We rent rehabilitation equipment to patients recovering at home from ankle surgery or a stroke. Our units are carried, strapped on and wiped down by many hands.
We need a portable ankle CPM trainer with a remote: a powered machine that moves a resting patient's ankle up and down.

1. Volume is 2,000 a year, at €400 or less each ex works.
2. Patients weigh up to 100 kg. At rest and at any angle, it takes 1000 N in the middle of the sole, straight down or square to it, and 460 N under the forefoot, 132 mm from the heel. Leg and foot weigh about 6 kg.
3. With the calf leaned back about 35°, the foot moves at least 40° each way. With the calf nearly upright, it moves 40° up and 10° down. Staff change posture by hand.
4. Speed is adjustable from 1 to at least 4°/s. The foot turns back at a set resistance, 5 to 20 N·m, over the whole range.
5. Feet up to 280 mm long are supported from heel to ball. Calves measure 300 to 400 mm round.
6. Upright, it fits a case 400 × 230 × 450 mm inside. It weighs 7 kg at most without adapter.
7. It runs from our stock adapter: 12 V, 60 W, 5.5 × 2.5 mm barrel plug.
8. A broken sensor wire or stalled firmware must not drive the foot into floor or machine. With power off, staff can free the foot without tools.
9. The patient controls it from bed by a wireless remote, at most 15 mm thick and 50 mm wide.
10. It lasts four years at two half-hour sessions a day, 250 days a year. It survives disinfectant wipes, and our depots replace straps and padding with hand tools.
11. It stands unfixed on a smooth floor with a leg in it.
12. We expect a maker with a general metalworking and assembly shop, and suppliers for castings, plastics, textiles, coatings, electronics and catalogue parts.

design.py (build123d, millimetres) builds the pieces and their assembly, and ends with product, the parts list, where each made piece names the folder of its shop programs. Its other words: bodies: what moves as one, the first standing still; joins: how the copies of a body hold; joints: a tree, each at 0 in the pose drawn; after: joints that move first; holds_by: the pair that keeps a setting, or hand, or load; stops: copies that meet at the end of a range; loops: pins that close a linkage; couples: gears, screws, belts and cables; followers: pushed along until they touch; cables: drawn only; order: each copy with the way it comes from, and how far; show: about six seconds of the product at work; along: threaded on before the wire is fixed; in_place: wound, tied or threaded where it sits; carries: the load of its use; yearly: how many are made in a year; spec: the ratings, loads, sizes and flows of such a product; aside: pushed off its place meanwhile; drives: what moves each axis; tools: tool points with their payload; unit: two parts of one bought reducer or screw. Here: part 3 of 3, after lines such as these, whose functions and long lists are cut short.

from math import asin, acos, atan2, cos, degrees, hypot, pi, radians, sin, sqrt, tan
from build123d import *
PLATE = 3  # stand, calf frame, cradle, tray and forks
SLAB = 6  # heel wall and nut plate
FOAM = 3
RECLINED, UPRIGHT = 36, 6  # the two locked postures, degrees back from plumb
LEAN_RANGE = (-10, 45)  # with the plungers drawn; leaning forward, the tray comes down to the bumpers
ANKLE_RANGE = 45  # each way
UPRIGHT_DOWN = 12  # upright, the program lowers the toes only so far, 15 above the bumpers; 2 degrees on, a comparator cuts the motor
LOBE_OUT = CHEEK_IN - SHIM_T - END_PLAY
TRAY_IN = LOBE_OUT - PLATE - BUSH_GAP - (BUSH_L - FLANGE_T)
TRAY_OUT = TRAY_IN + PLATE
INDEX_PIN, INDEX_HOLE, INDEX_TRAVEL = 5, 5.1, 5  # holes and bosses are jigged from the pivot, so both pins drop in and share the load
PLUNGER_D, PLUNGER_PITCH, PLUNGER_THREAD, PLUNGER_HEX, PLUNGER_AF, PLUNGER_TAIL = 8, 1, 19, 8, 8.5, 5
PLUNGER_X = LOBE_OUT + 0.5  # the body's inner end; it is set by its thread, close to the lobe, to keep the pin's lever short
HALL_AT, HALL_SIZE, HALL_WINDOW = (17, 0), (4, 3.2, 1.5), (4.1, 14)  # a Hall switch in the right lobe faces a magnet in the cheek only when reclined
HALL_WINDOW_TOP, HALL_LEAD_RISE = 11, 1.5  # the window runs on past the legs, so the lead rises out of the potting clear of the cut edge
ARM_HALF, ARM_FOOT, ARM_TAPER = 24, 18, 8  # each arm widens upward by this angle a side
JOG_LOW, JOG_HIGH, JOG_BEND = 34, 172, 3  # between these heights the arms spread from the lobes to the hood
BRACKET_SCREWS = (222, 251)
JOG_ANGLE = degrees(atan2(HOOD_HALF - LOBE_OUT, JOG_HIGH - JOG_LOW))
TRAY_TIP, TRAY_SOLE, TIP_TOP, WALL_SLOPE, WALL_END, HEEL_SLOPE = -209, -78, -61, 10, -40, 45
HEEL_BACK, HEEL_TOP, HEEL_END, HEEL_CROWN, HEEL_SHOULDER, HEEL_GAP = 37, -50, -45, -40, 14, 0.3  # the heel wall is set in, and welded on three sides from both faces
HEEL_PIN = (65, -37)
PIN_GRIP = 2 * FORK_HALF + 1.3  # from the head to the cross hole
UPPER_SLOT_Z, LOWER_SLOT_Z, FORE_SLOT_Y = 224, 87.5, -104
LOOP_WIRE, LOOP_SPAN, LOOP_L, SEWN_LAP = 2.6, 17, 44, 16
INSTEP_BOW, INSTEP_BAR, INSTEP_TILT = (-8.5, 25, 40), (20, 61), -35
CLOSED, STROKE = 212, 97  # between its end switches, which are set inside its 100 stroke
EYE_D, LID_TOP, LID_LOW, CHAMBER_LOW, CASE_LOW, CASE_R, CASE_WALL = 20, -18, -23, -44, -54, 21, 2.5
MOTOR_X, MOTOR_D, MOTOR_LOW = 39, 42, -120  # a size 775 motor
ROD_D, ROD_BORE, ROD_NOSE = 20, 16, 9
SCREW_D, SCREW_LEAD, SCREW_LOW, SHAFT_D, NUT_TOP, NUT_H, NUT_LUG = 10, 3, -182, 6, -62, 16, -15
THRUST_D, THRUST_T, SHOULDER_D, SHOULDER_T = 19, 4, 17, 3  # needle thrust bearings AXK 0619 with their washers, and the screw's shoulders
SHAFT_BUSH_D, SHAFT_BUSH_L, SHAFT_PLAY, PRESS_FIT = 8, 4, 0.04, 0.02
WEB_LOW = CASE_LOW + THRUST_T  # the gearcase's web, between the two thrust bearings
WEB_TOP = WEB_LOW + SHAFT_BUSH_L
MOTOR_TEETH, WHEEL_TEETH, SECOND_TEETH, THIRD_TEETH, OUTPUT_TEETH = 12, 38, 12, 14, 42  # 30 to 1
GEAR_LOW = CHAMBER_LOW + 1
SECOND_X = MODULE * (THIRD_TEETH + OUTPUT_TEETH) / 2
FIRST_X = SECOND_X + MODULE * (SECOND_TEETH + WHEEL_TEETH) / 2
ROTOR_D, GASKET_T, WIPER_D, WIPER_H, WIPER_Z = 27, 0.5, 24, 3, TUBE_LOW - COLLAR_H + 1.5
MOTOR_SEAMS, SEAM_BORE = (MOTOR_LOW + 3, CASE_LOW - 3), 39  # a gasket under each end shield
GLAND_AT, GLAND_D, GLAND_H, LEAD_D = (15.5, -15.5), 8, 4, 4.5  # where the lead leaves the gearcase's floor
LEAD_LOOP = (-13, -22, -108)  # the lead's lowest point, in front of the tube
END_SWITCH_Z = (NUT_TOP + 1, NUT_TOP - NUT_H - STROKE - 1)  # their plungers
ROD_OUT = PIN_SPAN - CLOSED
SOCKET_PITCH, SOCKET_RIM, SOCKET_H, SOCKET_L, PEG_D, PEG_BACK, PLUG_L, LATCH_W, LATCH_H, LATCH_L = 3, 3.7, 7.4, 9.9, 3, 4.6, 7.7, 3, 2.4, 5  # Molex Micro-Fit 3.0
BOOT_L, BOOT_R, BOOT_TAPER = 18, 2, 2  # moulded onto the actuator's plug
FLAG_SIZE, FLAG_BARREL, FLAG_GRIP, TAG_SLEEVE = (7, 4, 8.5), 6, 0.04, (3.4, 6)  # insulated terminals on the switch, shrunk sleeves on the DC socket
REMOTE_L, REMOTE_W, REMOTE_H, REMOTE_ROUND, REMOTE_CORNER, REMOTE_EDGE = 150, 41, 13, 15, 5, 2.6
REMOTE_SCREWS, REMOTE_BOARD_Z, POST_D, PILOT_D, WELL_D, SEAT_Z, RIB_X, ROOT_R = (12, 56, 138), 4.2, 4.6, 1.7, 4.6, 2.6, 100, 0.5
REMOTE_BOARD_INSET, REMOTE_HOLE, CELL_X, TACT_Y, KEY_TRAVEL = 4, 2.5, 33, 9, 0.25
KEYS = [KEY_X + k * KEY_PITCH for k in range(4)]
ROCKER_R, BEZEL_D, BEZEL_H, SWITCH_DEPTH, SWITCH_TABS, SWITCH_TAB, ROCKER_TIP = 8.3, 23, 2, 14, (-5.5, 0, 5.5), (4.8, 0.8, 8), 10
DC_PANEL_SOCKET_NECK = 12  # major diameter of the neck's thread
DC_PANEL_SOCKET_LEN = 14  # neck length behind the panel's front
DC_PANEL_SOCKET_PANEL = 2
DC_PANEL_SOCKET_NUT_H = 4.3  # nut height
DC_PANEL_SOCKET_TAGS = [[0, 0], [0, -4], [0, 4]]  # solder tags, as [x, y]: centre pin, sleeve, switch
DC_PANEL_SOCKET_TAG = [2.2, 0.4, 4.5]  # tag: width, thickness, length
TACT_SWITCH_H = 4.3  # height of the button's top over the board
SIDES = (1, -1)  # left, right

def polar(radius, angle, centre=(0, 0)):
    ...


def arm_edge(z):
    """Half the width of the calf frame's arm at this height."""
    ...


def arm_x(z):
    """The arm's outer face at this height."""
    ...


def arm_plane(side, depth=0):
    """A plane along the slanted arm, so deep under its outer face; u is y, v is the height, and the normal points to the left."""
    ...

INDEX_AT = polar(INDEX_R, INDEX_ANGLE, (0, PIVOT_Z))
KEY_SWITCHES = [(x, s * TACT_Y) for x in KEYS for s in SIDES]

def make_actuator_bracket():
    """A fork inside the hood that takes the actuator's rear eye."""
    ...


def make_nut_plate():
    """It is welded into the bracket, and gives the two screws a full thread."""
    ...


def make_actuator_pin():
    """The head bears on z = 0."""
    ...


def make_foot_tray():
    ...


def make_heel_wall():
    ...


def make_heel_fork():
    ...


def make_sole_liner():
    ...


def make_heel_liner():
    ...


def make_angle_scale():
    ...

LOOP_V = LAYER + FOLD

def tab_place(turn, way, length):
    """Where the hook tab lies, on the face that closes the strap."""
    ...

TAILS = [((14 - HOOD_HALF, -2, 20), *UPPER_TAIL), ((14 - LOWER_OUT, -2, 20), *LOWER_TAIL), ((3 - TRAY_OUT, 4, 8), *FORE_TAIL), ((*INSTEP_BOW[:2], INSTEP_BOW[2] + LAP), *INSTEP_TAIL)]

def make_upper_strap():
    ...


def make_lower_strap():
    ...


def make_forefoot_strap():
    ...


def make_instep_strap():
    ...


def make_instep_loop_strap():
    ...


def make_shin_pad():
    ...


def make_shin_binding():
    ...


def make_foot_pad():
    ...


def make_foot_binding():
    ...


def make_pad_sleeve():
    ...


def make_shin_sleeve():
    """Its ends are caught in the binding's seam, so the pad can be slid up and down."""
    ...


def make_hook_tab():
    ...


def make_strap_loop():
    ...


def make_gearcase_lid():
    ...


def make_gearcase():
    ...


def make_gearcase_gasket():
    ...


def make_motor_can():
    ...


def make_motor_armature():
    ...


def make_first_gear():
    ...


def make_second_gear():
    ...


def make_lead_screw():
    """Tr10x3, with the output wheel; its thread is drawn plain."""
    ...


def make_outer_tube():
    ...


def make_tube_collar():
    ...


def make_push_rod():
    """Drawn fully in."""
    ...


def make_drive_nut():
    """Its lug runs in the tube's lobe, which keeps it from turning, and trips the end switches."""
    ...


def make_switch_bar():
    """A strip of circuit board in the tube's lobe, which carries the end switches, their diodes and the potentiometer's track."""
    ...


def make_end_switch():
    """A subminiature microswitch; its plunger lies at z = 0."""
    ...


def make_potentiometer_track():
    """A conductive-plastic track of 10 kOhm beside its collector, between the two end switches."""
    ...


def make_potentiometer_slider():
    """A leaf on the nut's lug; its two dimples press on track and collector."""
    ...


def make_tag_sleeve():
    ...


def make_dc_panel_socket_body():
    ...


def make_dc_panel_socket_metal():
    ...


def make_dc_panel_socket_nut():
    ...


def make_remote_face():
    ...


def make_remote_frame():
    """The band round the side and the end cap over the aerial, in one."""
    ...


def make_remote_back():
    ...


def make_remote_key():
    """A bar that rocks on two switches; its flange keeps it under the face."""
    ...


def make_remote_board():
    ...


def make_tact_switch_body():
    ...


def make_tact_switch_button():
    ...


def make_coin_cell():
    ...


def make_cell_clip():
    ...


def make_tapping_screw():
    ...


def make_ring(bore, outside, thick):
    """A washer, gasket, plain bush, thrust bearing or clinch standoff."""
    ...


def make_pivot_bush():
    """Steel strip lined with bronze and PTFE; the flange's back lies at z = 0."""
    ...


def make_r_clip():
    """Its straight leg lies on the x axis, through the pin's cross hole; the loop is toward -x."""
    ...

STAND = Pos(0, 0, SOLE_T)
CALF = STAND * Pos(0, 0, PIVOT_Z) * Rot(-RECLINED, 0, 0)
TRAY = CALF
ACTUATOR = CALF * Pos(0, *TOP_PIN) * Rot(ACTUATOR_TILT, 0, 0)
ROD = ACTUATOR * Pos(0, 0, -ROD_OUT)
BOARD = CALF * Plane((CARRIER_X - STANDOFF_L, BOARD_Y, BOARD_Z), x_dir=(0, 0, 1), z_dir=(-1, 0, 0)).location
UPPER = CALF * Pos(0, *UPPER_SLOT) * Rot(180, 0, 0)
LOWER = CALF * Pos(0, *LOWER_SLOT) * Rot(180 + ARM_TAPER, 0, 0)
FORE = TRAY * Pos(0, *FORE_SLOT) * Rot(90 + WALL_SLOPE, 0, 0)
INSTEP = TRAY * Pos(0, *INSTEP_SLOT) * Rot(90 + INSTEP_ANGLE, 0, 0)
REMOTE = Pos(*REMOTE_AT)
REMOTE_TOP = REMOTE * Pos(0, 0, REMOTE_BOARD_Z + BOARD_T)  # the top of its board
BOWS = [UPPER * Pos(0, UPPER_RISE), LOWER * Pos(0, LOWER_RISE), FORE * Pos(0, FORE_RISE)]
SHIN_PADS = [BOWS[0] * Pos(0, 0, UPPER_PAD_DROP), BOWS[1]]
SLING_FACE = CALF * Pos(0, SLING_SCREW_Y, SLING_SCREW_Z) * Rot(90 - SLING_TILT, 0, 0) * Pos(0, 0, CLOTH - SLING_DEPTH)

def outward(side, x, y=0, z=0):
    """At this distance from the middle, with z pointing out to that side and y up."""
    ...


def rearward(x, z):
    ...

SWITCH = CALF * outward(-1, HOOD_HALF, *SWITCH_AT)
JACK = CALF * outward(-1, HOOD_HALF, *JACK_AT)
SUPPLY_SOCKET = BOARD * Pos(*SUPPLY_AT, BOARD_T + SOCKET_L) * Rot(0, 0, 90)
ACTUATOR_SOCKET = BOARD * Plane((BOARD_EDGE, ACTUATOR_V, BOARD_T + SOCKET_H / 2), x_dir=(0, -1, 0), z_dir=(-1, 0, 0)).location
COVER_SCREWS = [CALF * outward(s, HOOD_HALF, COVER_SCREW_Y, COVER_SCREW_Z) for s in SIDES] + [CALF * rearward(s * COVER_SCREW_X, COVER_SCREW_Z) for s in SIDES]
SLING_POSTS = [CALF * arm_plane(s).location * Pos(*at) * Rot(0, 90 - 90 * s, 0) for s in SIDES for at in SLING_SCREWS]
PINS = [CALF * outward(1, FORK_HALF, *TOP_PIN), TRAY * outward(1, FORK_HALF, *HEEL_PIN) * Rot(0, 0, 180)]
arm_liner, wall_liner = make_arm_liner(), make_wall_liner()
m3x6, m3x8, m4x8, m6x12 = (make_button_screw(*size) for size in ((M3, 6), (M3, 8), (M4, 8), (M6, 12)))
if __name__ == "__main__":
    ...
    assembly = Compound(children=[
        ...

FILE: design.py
        JACK * make_dc_panel_socket_body(),  # DC socket-1
        JACK * make_dc_panel_socket_metal(),  # DC socket contacts-1
        *[JACK * Pos(*at, -DC_PANEL_SOCKET_LEN) * make_tag_sleeve() for at in DC_PANEL_SOCKET_TAGS],  # Tag sleeve
        JACK * Pos(0, 0, DC_PANEL_SOCKET_PANEL - PLATE) * make_dc_panel_socket_nut(),  # DC socket nut-1
        CALF * make_actuator_bracket(),  # Actuator bracket-1
        CALF * rearward(0, sum(BRACKET_SCREWS) / 2) * Pos(0, 0, -2 * PLATE - SLAB) * make_nut_plate(),  # Nut plate-1
        *[CALF * rearward(0, z) * m6x12 for z in BRACKET_SCREWS],  # Bracket screw
        *[place * make_actuator_pin() for place in PINS],  # Actuator pin
        *[place * Pos(0, 0, -PIN_GRIP) * make_r_clip() for place in PINS],  # Pin clip
        ACTUATOR * make_gearcase(),  # Gearcase-1
        ACTUATOR * make_gearcase_lid(),  # Gearcase lid-1
        ACTUATOR * make_gearcase_gasket(),  # Gearcase gasket-1
        *[ACTUATOR * Pos(0, 0, z) * make_ring(SHAFT_D, THRUST_D, THRUST_T) for z in (CASE_LOW, WEB_TOP)],  # Thrust bearing
        *[ACTUATOR * Pos(0, 0, z) * make_ring(SHAFT_D, SHAFT_BUSH_D + PRESS_FIT, SHAFT_BUSH_L) for z in (WEB_LOW, LID_LOW)],  # Screw bush
        ACTUATOR * Pos(MOTOR_X, 0) * make_motor_can(),  # Motor can-1
        *[ACTUATOR * Pos(MOTOR_X, 0, z) * make_ring(SEAM_BORE, MOTOR_D, GASKET_T) for z in MOTOR_SEAMS],  # Motor gasket
        ACTUATOR * Pos(MOTOR_X, 0) * make_motor_armature(),  # Motor armature-1
        ACTUATOR * Pos(FIRST_X, 0) * make_first_gear(),  # First gear-1
        ACTUATOR * Pos(SECOND_X, 0) * make_second_gear(),  # Second gear-1
        ACTUATOR * make_lead_screw(),  # Lead screw-1
        ACTUATOR * make_outer_tube(),  # Outer tube-1
        ACTUATOR * make_tube_collar(),  # Tube collar-1
        ACTUATOR * Pos(0, 0, WIPER_Z) * make_ring(ROD_D, WIPER_D, WIPER_H),  # Rod wiper-1
        ACTUATOR * make_switch_bar(),  # Switch bar-1
        *[ACTUATOR * Pos(0, 0, z) * make_end_switch() for z in END_SWITCH_Z],  # End switch
        ACTUATOR * make_potentiometer_track(),  # Potentiometer track-1
        ROD * make_potentiometer_slider(),  # Potentiometer slider-1
        ROD * make_drive_nut(),  # Drive nut-1
        ROD * make_push_rod(),  # Push rod-1
        TRAY * make_foot_tray(),  # Foot tray-1
        TRAY * Pos(0, HEEL_BACK) * Rot(90, 0, 0) * make_heel_wall(),  # Heel wall-1
        TRAY * make_heel_fork(),  # Heel fork-1
        *[TRAY * outward(s, TRAY_IN) * Rot(180, 0, 0) * make_pivot_bush() for s in SIDES],  # Pivot bush
        TRAY * outward(-1, TRAY_OUT) * make_angle_scale(),  # Angle scale-1
        TRAY * Pos(0, 0, TRAY_SOLE + PLATE) * make_sole_liner(),  # Sole liner-1
        *[TRAY * Plane.YZ.offset(s * (TRAY_IN - FOAM / 2)).location * wall_liner for s in SIDES],  # Wall liner
        TRAY * Pos(0, HEEL_BACK - SLAB) * Rot(90, 0, 0) * make_heel_liner(),  # Heel liner-1
        UPPER * make_upper_strap(),  # Upper strap-1
        LOWER * make_lower_strap(),  # Lower strap-1
        FORE * make_forefoot_strap(),  # Forefoot strap-1
        INSTEP * make_instep_strap(),  # Instep strap-1
        INSTEP * make_instep_loop_strap(),  # Instep loop strap-1
        *[place * make_shin_pad() for place in SHIN_PADS],  # Shin pad
        *[place * make_shin_binding() for place in SHIN_PADS],  # Shin binding
        BOWS[2] * make_foot_pad(),  # Foot pad-1
        BOWS[2] * make_foot_binding(),  # Foot binding-1
        *[place * make_shin_sleeve() for place in SHIN_PADS],  # Shin sleeve
        BOWS[2] * make_pad_sleeve(),  # Pad sleeve-1
        *[place * tab_place(*end) * make_hook_tab() for place, end in zip((UPPER, LOWER, FORE, INSTEP), TAILS)],  # Hook tab
        *[place * Pos(0, LOOP_V) * make_strap_loop() for place in BOWS],  # Strap loop
        INSTEP * Pos(*polar(LOOP_SPAN / 2, INSTEP_TILT, INSTEP_BAR)) * Rot(0, 0, INSTEP_TILT) * make_strap_loop(),  # Strap loop
        REMOTE * make_remote_back(),  # Remote back-1
        REMOTE * make_remote_frame(),  # Remote frame-1
        REMOTE * make_remote_face(),  # Remote face-1
        REMOTE * Pos(0, 0, REMOTE_BOARD_Z) * make_remote_board(),  # Remote board-1
        *[REMOTE_TOP * Pos(x, 0, TACT_SWITCH_H) * make_remote_key() for x in KEYS],  # Remote key
        *[REMOTE_TOP * Pos(*at) * make_tact_switch_body() for at in KEY_SWITCHES],  # Key switch
        *[REMOTE_TOP * Pos(*at) * make_tact_switch_button() for at in KEY_SWITCHES],  # Key button
        REMOTE_TOP * Pos(CELL_X, 0) * make_coin_cell(),  # Coin cell-1
        REMOTE_TOP * Pos(CELL_X, 0) * make_cell_clip(),  # Cell clip-1
        *[REMOTE * Pos(x, 0, SEAT_Z) * Rot(180, 0, 0) * make_tapping_screw() for x in REMOTE_SCREWS],  # Remote screw
    ])


def at(place, x=0, y=0, z=0):
    return [round(v, 3) for v in (place * Pos(x, y, z)).position]


def way(place, x, y, z):
    return [round(v, 5) for v in (place * Pos(x, y, z)).position - place.position]


def copies(name, *numbers):
    return [f"{name}-{n}" for n in numbers]


def made(name, material, finish, **more):
    return {name: {"folder": name.lower().replace(" ", "_").replace("-", "_"), "material": material, "finish": finish, **more}}


def bought(name, sold_as, material, finish, grams, **more):
    return {name: {"bought": sold_as, "material": material, "finish": finish, "grams": grams, **more}}


def thread(d, pitch, start, end, male=False):
    return {"male": male, "d": d, "pitch": pitch, "from": list(start), "to": list(end)}


def put(names, place=None, direction=None, travel=30):
    step = {"put": [names] if isinstance(names, str) else names}
    return {**step, "from": way(place, *direction), "travel": travel} if place else step


def both_sides(name, left, right, travel=30, inward=1):
    return [put(copies(name, *numbers), STAND, (inward * s, 0, 0), travel) for s, numbers in zip(SIDES, (left, right))]


def threaded(*names):
    return [{"put": [name], "in_place": "threaded"} for name in names]


def lead(d, finish, *points):
    return {"d": d, "finish": finish, "through": [[body, at(place, *point), way(place, *direction)] for body, place, point, direction in points]}


def supply_loop(pole):
    """A supply wire's way down the hood's wall, and round into this pole of the plug; the loop lets the plug be drawn."""
    x, y = pole * SOCKET_PITCH / 2, -SOCKET_PITCH / 2
    return [("calf", SUPPLY_SOCKET, (17 - x, -10, PLUG_L + 4), (0, 1, 0)), ("calf", SUPPLY_SOCKET, (7, y, PLUG_L + 7 - x), (-1, 0, 0)), ("calf", SUPPLY_SOCKET, (x, y, PLUG_L), (0, 0, -1))]


def up_the_arm(z):
    """The sensor's flat lead on its way up the right arm, behind the window and under the liner."""
    return ("calf", CALF, (PLATE + 0.5 - arm_x(z), arm_edge(z) - 8, z), (-tan(radians(JOG_ANGLE)), tan(radians(ARM_TAPER)), 1))


FRAME_STEEL = "structural steel S355"
WHITE, BLUE, BLACK = "#ecebea paint", "#2a6ad0 plastic", "#17181a plastic"
DRIVE = "electric linear actuator 12 V 4.3 A, 1500 N moving and 4000 N at rest, 6.6 mm/s, stroke 100, with 10 kOhm potentiometer, spur gearbox 30:1 and lead screw Tr10x3"
PLUNGER = "index plunger M8x1 with pull ring, hardened pin 5, travel 5, stainless"
ROCKER = "lit round rocker switch, hole 20, 12 V lamp, 16 A 12 V, green"
SOCKET = "DC barrel socket, panel 5.5 x 2.5, M12, 24 V 5 A"
BUMPER = "rubber foot 15 x 10, screw hole M3, 5 kg"
TACTILE = "tactile switch 6 x 6 x 4.3, surface mount, 1.6 N"
KEY_NAMES, BUTTONS = ("intensity key", "speed key", "jog key", "start key"), range(1, len(KEY_SWITCHES) + 1)
LOOP_STRAPS = ("Upper strap-1", "Lower strap-1", "Forefoot strap-1", "Instep loop strap-1")
ACTUATOR_CASE = ["Gearcase-1", "Gearcase gasket-1", "Gearcase lid-1", *copies("Thrust bearing", 1, 2), *copies("Screw bush", 1, 2), "Motor can-1", *copies("Motor gasket", 1, 2),
                 "Outer tube-1", "Tube collar-1", "Rod wiper-1", "Switch bar-1", *copies("End switch", 1, 2), "Potentiometer track-1"]
ACTUATOR_ROD = ["Push rod-1", "Drive nut-1", "Potentiometer slider-1"]
X, RIGHT, DOWNWARD = [1, 0, 0], [-1, 0, 0], [0, 0, -1]
ALONG = way(ACTUATOR, 0, 0, -1)
TAB_Z, TAG_Z = FLAG_SIZE[1] / 2 - FLAG_SIZE[2] - SWITCH_DEPTH, 1 - DC_PANEL_SOCKET_LEN - DC_PANEL_SOCKET_TAG[2]
FLAGS = [("calf", SWITCH, (-FLAG_SIZE[0] / 2 - FLAG_BARREL, y, TAB_Z), (-1, 0, 0)) for y in SWITCH_TABS]  # where a wire leaves each terminal
TAGS = [("calf", JACK, (*at, TAG_Z), (0, 0, -1)) for at in DC_PANEL_SOCKET_TAGS]

product = {
    "name": "Portable ankle CPM trainer with remote",
    "yearly": 2000,
    "pieces": {
        **made("Stand", FRAME_STEEL, WHITE),
        **made("Plunger boss", "mild steel S235", WHITE),
        **made("Anti-slip pad", "rubber", "black rubber"),
        **made("Pivot sleeve", "stainless steel 303", "stainless steel"),
        **made("Calf frame", FRAME_STEEL, WHITE),
        **made("Calf cradle", FRAME_STEEL, WHITE),
        **made("Top cover", "steel DC01", WHITE),
        **made("Board carrier", "steel DC01", WHITE),
        **made("Actuator bracket", FRAME_STEEL, "zinc steel"),
        **made("Nut plate", FRAME_STEEL, "zinc steel"),
        **made("Actuator pin", "stainless steel 420", "stainless steel"),
        **made("Sling strip", "steel DC01", "zinc steel"),
        **made("Foot tray", FRAME_STEEL, WHITE),
        **made("Heel wall", FRAME_STEEL, WHITE),
        **made("Heel fork", FRAME_STEEL, WHITE),
        **made("Angle scale", "aluminium 5052-H32", "aluminium"),
        **made("Cradle liner", "foam", BLUE),
        **made("Arm liner", "foam", BLUE),
        **made("Sole liner", "foam", BLUE),
        **made("Wall liner", "foam", BLUE),
        **made("Heel liner", "foam", BLUE),
        **made("Calf sling", "fabric", "black fabric"),
        **made("Upper strap", "fabric", "black fabric"),
        **made("Lower strap", "fabric", "black fabric"),
        **made("Forefoot strap", "fabric", "black fabric"),
        **made("Instep strap", "fabric", "black fabric"),
        **made("Instep loop strap", "fabric", "black fabric"),
        **made("Shin pad", "fabric", "black fabric"),  # both pads are foam laminated between two cloths
        **made("Foot pad", "fabric", "black fabric"),
        **made("Shin binding", "fabric", "black fabric"),
        **made("Foot binding", "fabric", "black fabric"),
        **made("Shin sleeve", "fabric", "black fabric"),
        **made("Pad sleeve", "fabric", "black fabric"),
        **made("Hook tab", "fabric", "black fabric"),
        **made("Sling hem", "fabric", "black fabric"),
        **made("Cover label", "PET", "#d3d5d2 plastic"),
        **made("Controller housing", "ABS V0", BLACK),
        **made("Controller board", "FR4", "green"),
        **made("Remote board", "FR4", "green"),
        **made("Remote back", "ABS", "#efede6 plastic"),
        **made("Remote face", "ABS", "#efede6 plastic"),
        **made("Remote key", "ABS", "#efede6 plastic"),
        **made("Remote frame", "ABS", BLACK),
        **bought("Gearcase", DRIVE, "aluminium A380", "aluminium", 85),
        **bought("Gearcase lid", DRIVE, "aluminium A380", "aluminium", 60),
        **bought("Gearcase gasket", DRIVE, "rubber", "black rubber", 0.4),
        **bought("Rod wiper", DRIVE, "rubber", "black rubber", 0.5),
        **bought("Motor gasket", DRIVE, "rubber", "#a3302c rubber", 0.1),
        **bought("Thrust bearing", DRIVE, "steel", "steel", 5),
        **bought("Screw bush", DRIVE, "sintered bronze", "bronze", 0.6),
        **bought("Motor can", DRIVE, "steel", "zinc steel", 210),
        **bought("Motor armature", DRIVE, "steel", "copper", 135),
        **bought("First gear", DRIVE, "sintered steel", "steel", 12),
        **bought("Second gear", DRIVE, "sintered steel", "steel", 13),
        **bought("Lead screw", DRIVE, "steel", "steel", 90),
        **bought("Outer tube", DRIVE, "aluminium", "aluminium", 55),
        **bought("Tube collar", DRIVE, "acetal", "black plastic", 8),
        **bought("Switch bar", DRIVE, "FR4", "green", 3.5),
        **bought("End switch", DRIVE, "pa6", "black plastic", 1.5),
        **bought("Potentiometer track", DRIVE, "FR4", "black plastic", 0.2),
        **bought("Potentiometer slider", DRIVE, "phosphor bronze", "bronze", 0.06, flexible=True),
        **bought("Drive nut", DRIVE, "acetal", "white plastic", 12),
        **bought("Push rod", DRIVE, "aluminium", "aluminium", 60),
        **bought("Plunger body", PLUNGER, "stainless steel", "stainless steel", 7, threads=[thread(PLUNGER_D, PLUNGER_PITCH, (0, 0, 0), (0, 0, PLUNGER_THREAD), True)]),
        **bought("Plunger pin", PLUNGER, "stainless steel 420, hardened", "stainless steel", 6),
        **bought("Stop pin", "unthreaded weld pin ISO 13918 UT 6 x 6, steel", "steel", WHITE, 1.4),
        **bought("Bumper", BUMPER, "rubber", "black rubber", 1.53),
        **bought("Bumper washer", BUMPER, "zinc steel", "zinc steel", 0.37),
        **bought("Pivot washer", "large or penny washer ISO7093 M6, 18 x 1.6, stainless", "stainless steel", "stainless steel", 2.8),
        **bought("Pivot bush", "flanged composite bush 15 x 17 x 9, flange 23", "mild steel strip with sintered bronze and PTFE lining", "tin-plated steel", 4.81),
        **bought("Pivot shim", "shim ring 15 x 21 x 1, steel, DIN 988", "steel", "steel", 1.33),
        **bought("Pin clip", "R-clip 1.2 x 22, for 6 mm pin, stainless A2", "stainless spring steel 301", "stainless steel", 0.45, flexible=True),
        **bought("Strap loop", "rectangular strap loop for 38 mm webbing, nickel-plated", "steel", "nickel", 5),
        **bought("Power switch", ROCKER, "pa6", "black plastic", 4.6),
        **bought("Switch rocker", ROCKER, "pc", "#0c8a4a plastic", 1.6),
        **bought("DC socket", SOCKET, "pa6, glass-filled", "black plastic", 2.01, threads=[thread(DC_PANEL_SOCKET_NECK, 1, (0, 0, -DC_PANEL_SOCKET_LEN), (0, 0, 0), True)]),
        **bought("DC socket contacts", SOCKET, "brass, nickel-plated", "nickel", 0.55),
        **bought("DC socket nut", SOCKET, "brass, nickel-plated", "nickel", 2.07,
                 threads=[thread(DC_PANEL_SOCKET_NECK, 1, (0, 0, -DC_PANEL_SOCKET_PANEL - DC_PANEL_SOCKET_NUT_H), (0, 0, -DC_PANEL_SOCKET_PANEL))]),
        **bought("Flag terminal", "fully insulated flag receptacle 4.8 x 0.8, 10 A", "brass in a nylon sleeve", "red plastic", 0.6),
        **bought("Tag sleeve", "adhesive-lined heat-shrink sleeve 4.8, 6 long", "polyolefin", "black plastic", 0.04),
        **bought("Supply socket", "Molex Micro-Fit 3.0 upright header 43045-0412, 4 poles, 5 A", "pa6", "black plastic", 0.8),
        **bought("Supply plug", "Molex Micro-Fit 3.0 latching plug 43025-0400, 4 poles, 5 A", "pa6", "black plastic", 0.8),
        **bought("Actuator socket", "Molex Micro-Fit 3.0 right-angle header 43045-0600, 6 poles, 5 A", "pa6", "black plastic", 1.2),
        **bought("Actuator plug", "Molex Micro-Fit 3.0 latching plug with moulded boot, 6 poles, 5 A", "pa6", "black plastic", 2.5),
        **bought("Cable tie", "cable tie 2.5 x 100, nylon, 80 N", "pa66", "black plastic", 0.3, flexible=True),
        **bought("Aerial", "helical aerial 433 MHz, 5 x 17, sleeved, to solder in", "copper", "black plastic", 0.9),
        **bought("Posture sensor", "Hall sensor DRV5032AJ, TO-92, 3.3 V, either pole, open drain", "epoxy", "black plastic", 0.1),
        **bought("Key switch", TACTILE, "pa6", "black plastic", 0.25),
        **bought("Key button", TACTILE, "pom", "grey plastic", 0.025),
        **bought("Coin cell", "lithium coin and small cell CR2032, 3 V, 0.22 Ah", "steel", "steel", 2.95),
        **bought("Cell clip", "coin cell retainer clip 20 mm, surface mount", "phosphor bronze", "nickel", 0.6, flexible=True),
        # The screws that go into steel carry a patch of thread locker.
        "Plunger lock nut": {"bought": "ISO4035 M8x1", "finish": "stainless steel"},
        "Pivot screw": {"bought": "ISO7380 M6x12", "finish": "stainless steel"},
        "Bracket screw": {"bought": "ISO7380 M6x12", "finish": "stainless steel"},
        "Cover screw": {"bought": "ISO7380 M4x8", "finish": "stainless steel"},
        "Cradle screw": {"bought": "ISO7380 M3x6", "finish": "stainless steel"},
        "Sling screw": {"bought": "ISO7380 M3x8", "finish": "stainless steel"},
        "Bumper screw": {"bought": "ISO7380 M3x6", "finish": "stainless steel"},
        "Board screw": {"bought": "ISO7380 M3x8"},
        "Standoff": {"bought": "STANDOFF M3x6"},
        "Sling standoff": {"bought": "STANDOFF M3x6"},
        "Posture magnet": {"bought": "MAGNET 3x2"},
        "Cover nut": {"bought": "CLINCH M4"},
        "Remote screw": {"bought": "TAPPING 2.2x8"},
    },
    "bodies": {
        "stand": ["Stand-1"],
        "calf": ["Calf frame-1", *copies("Pivot shim", 1, 2), "Posture sensor-1", "Calf cradle-1", *copies("Cradle screw", 1, 2, 3, 4), "Cradle liner-1", *copies("Arm liner", 1, 2),
                 "Calf sling-1", *copies("Sling hem", 1, 2), *copies("Sling strip", 1, 2), *copies("Sling standoff", 1, 2, 3, 4), *copies("Sling screw", 1, 2, 3, 4),
                 "Top cover-1", "Cover label-1", *copies("Cover nut", 1, 2, 3, 4), *copies("Cover screw", 1, 2, 3, 4), "Nut plate-1",
                 "Board carrier-1", *copies("Standoff", 1, 2, 3, 4), "Controller board-1", "Controller housing-1", *copies("Board screw", 1, 2, 3, 4),
                 "Supply socket-1", "Supply plug-1", "Actuator socket-1", "Actuator plug-1", "Cable tie-1", "Aerial-1", *copies("Flag terminal", 1, 2, 3), *copies("Tag sleeve", 1, 2, 3),
                 "Power switch-1", "DC socket-1", "DC socket contacts-1", "DC socket nut-1", "Actuator bracket-1", *copies("Bracket screw", 1, 2), "Actuator pin-1", "Pin clip-1",
                 "Upper strap-1", "Lower strap-1", *copies("Shin pad", 1, 2), *copies("Shin binding", 1, 2), *copies("Shin sleeve", 1, 2), *copies("Hook tab", 1, 2), *copies("Strap loop", 1, 2)],
        "tray": ["Foot tray-1", "Heel wall-1", "Heel fork-1", *copies("Pivot bush", 1, 2), "Angle scale-1", "Sole liner-1", *copies("Wall liner", 1, 2), "Heel liner-1", "Actuator pin-2", "Pin clip-2",
                 "Forefoot strap-1", "Instep strap-1", "Instep loop strap-1", "Foot pad-1", "Foot binding-1", "Pad sleeve-1", *copies("Hook tab", 3, 4), *copies("Strap loop", 3, 4)],
        "actuator": ACTUATOR_CASE,
        "rod": ACTUATOR_ROD,
        "lead screw": ["Lead screw-1"],
        "second gear": ["Second gear-1"],
        "first gear": ["First gear-1"],
        "armature": ["Motor armature-1"],
        "left pin": ["Plunger pin-1"],
        "right pin": ["Plunger pin-2"],
        "rocker": ["Switch rocker-1"],
        **{name: [f"Remote key-{k}"] for k, name in enumerate(KEY_NAMES, 1)},
        **{f"button {k}": [f"Key button-{k}"] for k in BUTTONS},
    },
    "joins": [
        *[[boss, "Stand-1", "weld"] for boss in copies("Plunger boss", 1, 2)],  # TIG fillet
        *[[pin, "Stand-1", "weld"] for pin in copies("Stop pin", 1, 2)],  # stud weld
        ["Heel wall-1", "Foot tray-1", "weld"],  # 3 mm MIG fillets on both faces, along the floor and up both walls; the front ones lie behind the liners' edges
        ["Heel fork-1", "Foot tray-1", "weld"],  # the rear fillet runs on round the fork's foot
        ["Heel fork-1", "Heel wall-1", "weld"],  # MIG fillets down both sides and across the top
        ["Nut plate-1", "Actuator bracket-1", "weld"],  # TIG, across both ends
        ["Board carrier-1", "Top cover-1", "weld"],  # spot welds
        *[[pad_copy, "Stand-1", "glue"] for pad_copy in copies("Anti-slip pad", 1, 2, 3, 4)],
        *[[shim, "Calf frame-1", "glue"] for shim in copies("Pivot shim", 1, 2)],  # centred on a mandrel, so that they stay while the stand goes on
        ["Posture sensor-1", "Calf frame-1", "glue"],  # potted with its lead's ends
        ["Posture magnet-1", "Stand-1", "glue"],
        *[[bush, "Foot tray-1", "press"] for bush in copies("Pivot bush", 1, 2)],
        *[[post, "Board carrier-1", "press"] for post in copies("Standoff", 1, 2, 3, 4)],
        *[[f"Sling standoff-{k}", f"Sling strip-{(k + 1) // 2}", "press"] for k in (1, 2, 3, 4)],
        *[[nut, "Top cover-1", "press"] for nut in copies("Cover nut", 1, 2, 3, 4)],
        ["Screw bush-1", "Gearcase-1", "press"],
        ["Screw bush-2", "Gearcase lid-1", "press"],
        *[[part, "Outer tube-1", "press"] for part in ("Gearcase-1", "Tube collar-1")],  # plugged together and screwed by the actuator's maker
        *[[switch, "Switch bar-1", "solder"] for switch in copies("End switch", 1, 2)],
        ["Cradle liner-1", "Calf cradle-1", "glue"],
        *[[liner, "Calf frame-1", "glue"] for liner in copies("Arm liner", 1, 2)],
        *[[liner, "Foot tray-1", "glue"] for liner in ("Sole liner-1", "Wall liner-1", "Wall liner-2", "Angle scale-1")],
        ["Heel liner-1", "Heel wall-1", "glue"],
        ["Cover label-1", "Top cover-1", "glue"],
        ["Power switch-1", "Calf frame-1", "snap"],
        *[[part, "Controller board-1", "solder"] for part in ("Supply socket-1", "Actuator socket-1", "Aerial-1")],
        *[[f"{name} plug-1", f"{name} socket-1", "snap"] for name in ("Supply", "Actuator")],
        ["Cable tie-1", "Controller housing-1", "tie"],
        *[[terminal, "Power switch-1", "press"] for terminal in copies("Flag terminal", 1, 2, 3)],  # pushed onto its tabs
        *[[sleeve, "DC socket contacts-1", "glue"] for sleeve in copies("Tag sleeve", 1, 2, 3)],
        *[[part, "Remote board-1", "solder"] for part in ("Cell clip-1", *copies("Key switch", *BUTTONS))],
        *[[tape, pad, "sew"] for tape, pad in (("Shin binding-1", "Shin pad-1"), ("Shin binding-2", "Shin pad-2"), ("Foot binding-1", "Foot pad-1"),
                                               ("Shin sleeve-1", "Shin binding-1"), ("Shin sleeve-2", "Shin binding-2"), ("Pad sleeve-1", "Foot pad-1"))],
        *[[hem, "Calf sling-1", "sew"] for hem in copies("Sling hem", 1, 2)],
        *[[f"Hook tab-{k}", strap, "sew"] for k, strap in enumerate((*LOOP_STRAPS[:3], "Instep strap-1"), 1)],
        *[[strap, sleeve, "sew"] for strap, sleeve in zip(LOOP_STRAPS, ("Shin sleeve-1", "Shin sleeve-2", "Pad sleeve-1"))],
        *[[f"Strap loop-{k}", strap, "tie"] for k, strap in enumerate(LOOP_STRAPS, 1)],  # the strap's end is turned round the bar and stitched
        *[[strap, frame, "tie"] for strap, frame in zip((*LOOP_STRAPS, "Instep strap-1"), ("Calf frame-1", "Calf frame-1", "Foot tray-1", "Foot tray-1", "Foot tray-1"))],  # led through the slots and closed by hook and loop
        ["Coin cell-1", "Cell clip-1", "clamp"],
    ],

    "joints": [
        {"name": "left pin", "type": "slide", "on": "stand", "moves": "left pin", "at": at(STAND, PLUNGER_X, *INDEX_AT), "axis": X, "range": [0, INDEX_TRAVEL]},
        {"name": "right pin", "type": "slide", "on": "stand", "moves": "right pin", "at": at(STAND, -PLUNGER_X, *INDEX_AT), "axis": RIGHT, "range": [0, INDEX_TRAVEL]},
        {"name": "posture", "type": "hinge", "on": "stand", "moves": "calf", "at": at(CALF), "axis": RIGHT, "range": [lean - RECLINED for lean in LEAN_RANGE],
         "after": {"left pin": INDEX_TRAVEL, "right pin": INDEX_TRAVEL}, "holds_by": ["Plunger pin-1", "Calf frame-1"]},  # the right pin holds likewise
        # Plus lifts the toes. The whole range is free only while the Hall switch finds the frame reclined; else the stroke ends at UPRIGHT_DOWN, short of the bumpers.
        {"name": "ankle", "type": "hinge", "on": "calf", "moves": "tray", "at": at(CALF), "axis": RIGHT, "range": [-ANKLE_RANGE, ANKLE_RANGE], "after": {"posture": 0}},
        {"name": "actuator swing", "type": "hinge", "on": "calf", "moves": "actuator", "at": at(ACTUATOR), "axis": X},
        {"name": "stroke", "type": "slide", "on": "actuator", "moves": "rod", "at": at(ACTUATOR), "axis": ALONG, "range": [-ROD_OUT, STROKE - ROD_OUT]},
        {"name": "lead screw", "type": "hinge", "on": "actuator", "moves": "lead screw", "at": at(ACTUATOR, 0, 0, CHAMBER_LOW), "axis": ALONG},
        {"name": "second gear", "type": "hinge", "on": "actuator", "moves": "second gear", "at": at(ACTUATOR, SECOND_X, 0, GEAR_LOW), "axis": ALONG},
        {"name": "first gear", "type": "hinge", "on": "actuator", "moves": "first gear", "at": at(ACTUATOR, FIRST_X, 0, GEAR_LOW), "axis": ALONG},
        {"name": "armature", "type": "hinge", "on": "actuator", "moves": "armature", "at": at(ACTUATOR, MOTOR_X, 0, CASE_LOW), "axis": ALONG},
        {"name": "power", "type": "hinge", "on": "calf", "moves": "rocker", "at": at(SWITCH), "axis": way(SWITCH, -1, 0, 0), "range": [0, 2 * ROCKER_TIP]},
        *[{"name": name, "type": "slide", "on": "stand", "moves": name, "at": at(REMOTE, x, 0, REMOTE_H), "axis": DOWNWARD, "range": [0, KEY_TRAVEL]} for name, x in zip(KEY_NAMES, KEYS)],
        *[{"name": f"button {k}", "type": "slide", "on": "stand", "moves": f"button {k}", "at": at(REMOTE_TOP, *place, TACT_SWITCH_H), "axis": DOWNWARD, "range": [0, KEY_TRAVEL]}
          for k, place in zip(BUTTONS, KEY_SWITCHES)],
    ],
    "followers": [{"joint": f"button {k}", "between": [f"Key button-{k}", f"Remote key-{(k + 1) // 2}"], "toward": -1} for k in BUTTONS],
    "stops": [{"joint": "posture", "at": lean - RECLINED, "between": ["Calf frame-1", "Stop pin-1"]} for lean in LEAN_RANGE],
    "loops": [{"between": ["rod", "tray"], "at": at(TRAY, 0, *HEEL_PIN), "axis": X}],
    "couples": [
        {"follows": "lead screw", "drive": "stroke", "ratio": -360 / SCREW_LEAD, "between": ["Lead screw-1", "Drive nut-1"], "unit": True},
        {"follows": "second gear", "drive": "lead screw", "ratio": -OUTPUT_TEETH / THIRD_TEETH, "between": ["Second gear-1", "Lead screw-1"]},
        {"follows": "first gear", "drive": "second gear", "ratio": -WHEEL_TEETH / SECOND_TEETH, "between": ["First gear-1", "Second gear-1"]},
        {"follows": "armature", "drive": "first gear", "ratio": -WHEEL_TEETH / MOTOR_TEETH, "between": ["Motor armature-1", "First gear-1"]},
    ],
    # 4000 rpm through 30:1 and a 3 mm lead give 6.6 mm/s, 6 degrees a second at neutral; the 1 Ohm motor gives 375 N for each ampere over its idle 0.3 A.
    # The board lets 2.7 A (900 N) pass, for good and to start. The ratings hold from -45 degrees to neutral, where they ask 1.6 A and 2.3 A;
    # the lever is 73 with the toes down, 65 at neutral, 52 at +20 and 30 at +45, which gives 66, 58, 47 and 27 N m.
    # The screw locks itself; the end switches trip at -45.6 degrees, before the bumpers, and at +47.
    "drives": [{"joint": "ankle", "by": ["Motor can-1", "Motor armature-1"], "rated": 32, "peak": 48, "speed": 6, "brake": False}],
    "tools": [{"on": "Foot tray-1", "at": at(TRAY, 0, FORE_SLOT_Y, TRAY_SOLE + PLATE + FOAM), "payload_kg": 6}],  # shank and foot of a 100 kg patient
    # Rails: 12 V 5 A from the external adapter, through DC socket and rocker switch (which cuts all power) to J1 and a 4 A fuse;
    # 3.3 V 30 mA from the board's regulator, for microcontroller, sensors, 433 MHz receiver and buzzer; 3 V from the remote's own cell.
    # Motor: 12 V, 2.7 A at most, from the board's MOSFET H-bridge, through J2 and two 0.5 mm2 cores of the actuator's five-core lead.
    # The foot is turned back at 5 to 20 N m, as set. Behind that stand a current limit in hardware, which the program can lower but
    # neither it nor any sensor can raise, a watchdog, which cuts the motor and restarts the program, and the fuse.
    # Ankle angle: the actuator's potentiometer, absolute, so there is no homing; three cores of the same lead, J2, an analogue input and two comparators.
    # Posture: the Hall switch, through a flat three-core lead to J1; with no magnet or a broken core it reads upright.
    # The two end switches, each with a diode, lie in series with the motor. There is no brake or fan.
    "cables": [
        lead(1.6, "red plastic", TAGS[0], ("calf", JACK, (-5, 0, TAG_Z - 5), (-1, 0, 0)), ("calf", JACK, (-19, 11, TAB_Z), (0, 1, 0)), (*FLAGS[0][:3], (1, 0, 0))),
        lead(1.6, "red plastic", FLAGS[1], ("calf", SWITCH, (-26, -14, TAB_Z + 4), (0, -1, 0)), *supply_loop(-1)),
        lead(1.6, "black plastic", TAGS[1], ("calf", JACK, (-5, -3, TAG_Z - 5), (-1, 0.2, 0)), ("calf", JACK, (-19, 1, TAG_Z + 2), (-1, 0, 0.5)), *supply_loop(1)),
        lead(1.2, "black plastic", FLAGS[2], ("calf", JACK, (-25, 13, TAB_Z), (0, -1, 0)), ("calf", JACK, (-5, -5.5, TAG_Z - 5), (1, 0, 0)), (*TAGS[1][:3], (0, 0, 1))),
        lead(1, "grey plastic", ("calf", CALF, (HALL_SIZE[2] - 0.4 - LOBE_OUT, HALL_AT[0], HALL_SIZE[1]), (0.5, 0, 1)), ("calf", CALF, (PLATE + HALL_LEAD_RISE - LOBE_OUT, HALL_AT[0], HALL_WINDOW_TOP), (0, 0, 1)),
             up_the_arm(JOG_LOW), up_the_arm(JOG_HIGH), ("calf", SUPPLY_SOCKET, (-5, 4, PLUG_L + 8), (1, -0.6, -0.6)), ("calf", SUPPLY_SOCKET, (0, SOCKET_PITCH / 2, PLUG_L), (0, 0, -1))),
        lead(LEAD_D, "black rubber", ("calf", ACTUATOR_SOCKET, (0, 0, PLUG_L + BOOT_L), (0, 0, 1)), ("actuator", ACTUATOR, LEAD_LOOP, (1, -0.3, 0)),
             ("actuator", ACTUATOR, (*GLAND_AT, CASE_LOW - GLAND_H), (0, 0, 1))),
    ],
    "order": [
        {"group": "controller", "steps": [put("Controller board-1"), put(["Supply socket-1", "Actuator socket-1", "Aerial-1"], BOARD, (0, 0, 1))]},
        {"group": "transmitter", "steps": [put("Remote board-1"), put("Cell clip-1", REMOTE, (0, 0, 1)),
            *[put([f"Key switch-{k}", f"Key button-{k}"], REMOTE, (0, 0, 1)) for k in BUTTONS], put("Coin cell-1", REMOTE, (-1, 0, 0), 40)]},
        {"group": "stand", "steps": [
            put("Stand-1"), *both_sides("Plunger boss", [1], [2]), *both_sides("Stop pin", [1], [2], inward=-1), put("Posture magnet-1", STAND, (1, 0, 0)),
            *[put([f"Bumper-{k}", f"Bumper washer-{k}"], STAND, (0, 0, 1)) for k in (1, 2)],
            put(copies("Bumper screw", 1, 2), STAND, (0, 0, 1)), put(copies("Anti-slip pad", 1, 2, 3, 4), STAND, (0, 0, -1))]},
        {"group": "bracket", "steps": [put("Actuator bracket-1"), put("Nut plate-1", CALF, (0, -1, 0), 40)]},
        {"group": "actuator", "steps": [
            put([*ACTUATOR_CASE, "Motor armature-1", "First gear-1", "Second gear-1", "Lead screw-1", *ACTUATOR_ROD]),
            put("@bracket", CALF, (0, 0, 1), 50), put("Actuator pin-1", CALF, (1, 0, 0), 60), put("Pin clip-1", CALF, (0, -1, 0), 30)]},
        {"group": "cover", "steps": [
            put("Board carrier-1"), put("Top cover-1", CALF, (0, 0, 1)), *[put(f"Cover nut-{k}", place, (0, 0, -1), 8) for k, place in enumerate(COVER_SCREWS, 1)],
            put(copies("Standoff", 1, 2, 3, 4), CALF, (1, 0, 0), 15), put("@controller", CALF, (-1, 0, 0), 15), put("Controller housing-1", CALF, (-1, 0, 0), 20),
            put(copies("Board screw", 1, 2, 3, 4), CALF, (-1, 0, 0), 15)]},
        {"group": "cradle", "steps": [put("Calf cradle-1"), put("Cradle liner-1", CALF, (0, -1, 0), 90)]},
        {"group": "sling", "steps": [put("Calf sling-1"), put(copies("Sling hem", 1, 2), SLING_FACE, (0, 0, 1))]},
        *[{"group": f"strip {k}", "steps": [put(f"Sling strip-{k}"), put(copies("Sling standoff", 2 * k - 1, 2 * k), SLING_POSTS[2 * k - 1], (0, 0, -1), 10)]} for k in (1, 2)],
        {"group": "calf", "steps": [
            put("Calf frame-1"), *both_sides("Pivot shim", [1], [2]), put("Posture sensor-1", CALF, (1, 0, 0)), *both_sides("Arm liner", [1], [2], inward=-1),
            put(["Power switch-1", "Switch rocker-1"], CALF, (-1, 0, 0)), put(["DC socket-1", "DC socket contacts-1"], CALF, (-1, 0, 0)), put("DC socket nut-1", CALF, (1, 0, 0), 20),
            put(copies("Tag sleeve", 1, 2, 3), CALF, (1, 0, 0), 15), put(copies("Flag terminal", 1, 2, 3), CALF, (1, 0, 0), 15),
            put("@actuator", CALF, (0, -1, 0), 140), put(copies("Bracket screw", 1, 2), CALF, (0, 1, 0)),
            put("@cover", CALF, (0, 0, 1), 130), *both_sides("Cover screw", [1], [2]), put(copies("Cover screw", 3, 4), CALF, (0, 1, 0)),
            {"put": ["Supply plug-1"], "path": [way(CALF, -PLUG_L, 0, 0), way(CALF, 0, 0, -40)]}, put("Actuator plug-1", CALF, (0, 0, -1), 30), {"put": ["Cable tie-1"], "in_place": "tied"},
            put("@cradle", CALF, (0, -1, 0), 90), *both_sides("Cradle screw", [1, 2], [3, 4]), put("Cover label-1", CALF, (0, 0, 1)),
            put("@sling", CALF, (0, -1, 0), 70), *[put(f"@strip {k}", SLING_POSTS[2 * k - 1], (0, 0, -1), 20) for k in (1, 2)],
            *[put(copies("Sling screw", *numbers), CALF * arm_plane(s).location, (0, 0, s)) for s, numbers in zip(SIDES, ([1, 2], [3, 4]))]]},
        {"group": "tray", "steps": [
            put("Foot tray-1"), put("Heel wall-1", TRAY, (0, 1, 0)), put("Heel fork-1", TRAY, (0, 1, 0)), *both_sides("Pivot bush", [1], [2], inward=-1), put("Angle scale-1", TRAY, (-1, 0, 0)),
            put("Sole liner-1", TRAY, (0, 0, 1), 120), *both_sides("Wall liner", [1], [2], inward=-1), put("Heel liner-1", TRAY, (0, 0, 1), 40)]},
        {"group": "orthosis", "steps": [
            put("@calf"), put("@tray", TRAY, (0, -1, 0), 130), *both_sides("Pivot sleeve", [1], [2], inward=-1),
            put("Actuator pin-2", TRAY, (1, 0, 0), 60), put("Pin clip-2", TRAY, (0, 1, 0), 20)]},
        {"group": "remote", "steps": [
            put("Remote face-1"), put(copies("Remote key", 1, 2, 3, 4), REMOTE, (0, 0, -1), 15), put("Remote frame-1", REMOTE, (0, 0, -1), 15),
            put("@transmitter", REMOTE, (0, 0, -1), 15), put("Remote back-1", REMOTE, (0, 0, -1), 15), put(copies("Remote screw", 1, 2, 3), REMOTE, (0, 0, -1), 15)]},
        put("@orthosis"),
        # The sleeves stay in tray and calf frame, drawn in by their spigots' length, until the cheeks' holes stand over them.
        {**put("@stand", CALF, (0, 0, -1), 220), "aside": {f"Pivot sleeve-{k}": [-s * PLATE, 0, 0] for k, s in enumerate(SIDES, 1)}},
        *both_sides("Pivot washer", [1], [2]), *both_sides("Pivot screw", [1], [2]),
        *both_sides("Plunger lock nut", [1], [2]), *[put([f"Plunger body-{k}", f"Plunger pin-{k}"], STAND, (s, 0, 0)) for k, s in enumerate(SIDES, 1)],
        # Bindings and sleeves are sewn to their pads, and the tabs to their straps, before these are threaded
        *threaded("Upper strap-1", "Lower strap-1", "Forefoot strap-1", "Instep strap-1", "Instep loop strap-1", "Shin pad-1", "Shin pad-2", "Foot pad-1",
                  *copies("Shin binding", 1, 2), "Foot binding-1", *copies("Shin sleeve", 1, 2), "Pad sleeve-1", *copies("Hook tab", 1, 2, 3, 4)),
        *[{"put": [f"Strap loop-{k}"], "along": strap} for k, strap in enumerate(LOOP_STRAPS, 1)],
        put("@remote", REMOTE, (0, 0, 1)),
    ],
    "show": [
        {"move": {"power": 2 * ROCKER_TIP}, "seconds": 0.3},
        {"move": {"start key": KEY_TRAVEL}, "seconds": 0.15},
        {"move": {"start key": 0}, "seconds": 0.15},
        {"move": {"posture": 0, "ankle": ANKLE_RANGE}, "seconds": 1},
        {"move": {"posture": 0, "ankle": -ANKLE_RANGE}, "seconds": 1.8},
        {"move": {"posture": 0, "ankle": 0}, "seconds": 0.9},
        {"move": {"left pin": INDEX_TRAVEL, "right pin": INDEX_TRAVEL}, "seconds": 0.3},
        {"move": {"posture": UPRIGHT - RECLINED}, "seconds": 0.9},
        {"move": {"left pin": 0, "right pin": 0}, "seconds": 0.3},
        {"move": {"posture": UPRIGHT - RECLINED, "ankle": -UPRIGHT_DOWN}, "seconds": 0.5},
        {"move": {"posture": UPRIGHT - RECLINED, "ankle": 30}, "seconds": 0.9},
    ],
    "carries": [{"on": ["Foot tray-1"], "newtons": 1000}],
    "spec": {"grams": 6450, "volts": 12, "watts": 60, "loads": [
        {"on": "Foot tray-1", "newtons": 1000, "way": way(CALF, 0, 0, -1), "at": at(TRAY, 0, (TRAY_TIP + HEEL_BACK) / 2, TRAY_SOLE + PLATE)},  # 100 kg in the middle of the sole
        {"on": "Foot tray-1", "newtons": 460, "way": way(CALF, 0, 0, -1), "at": at(TRAY, 0, FORE_SLOT_Y, TRAY_SOLE + PLATE)}]},  # the forefoot against the drive's peak torque
}
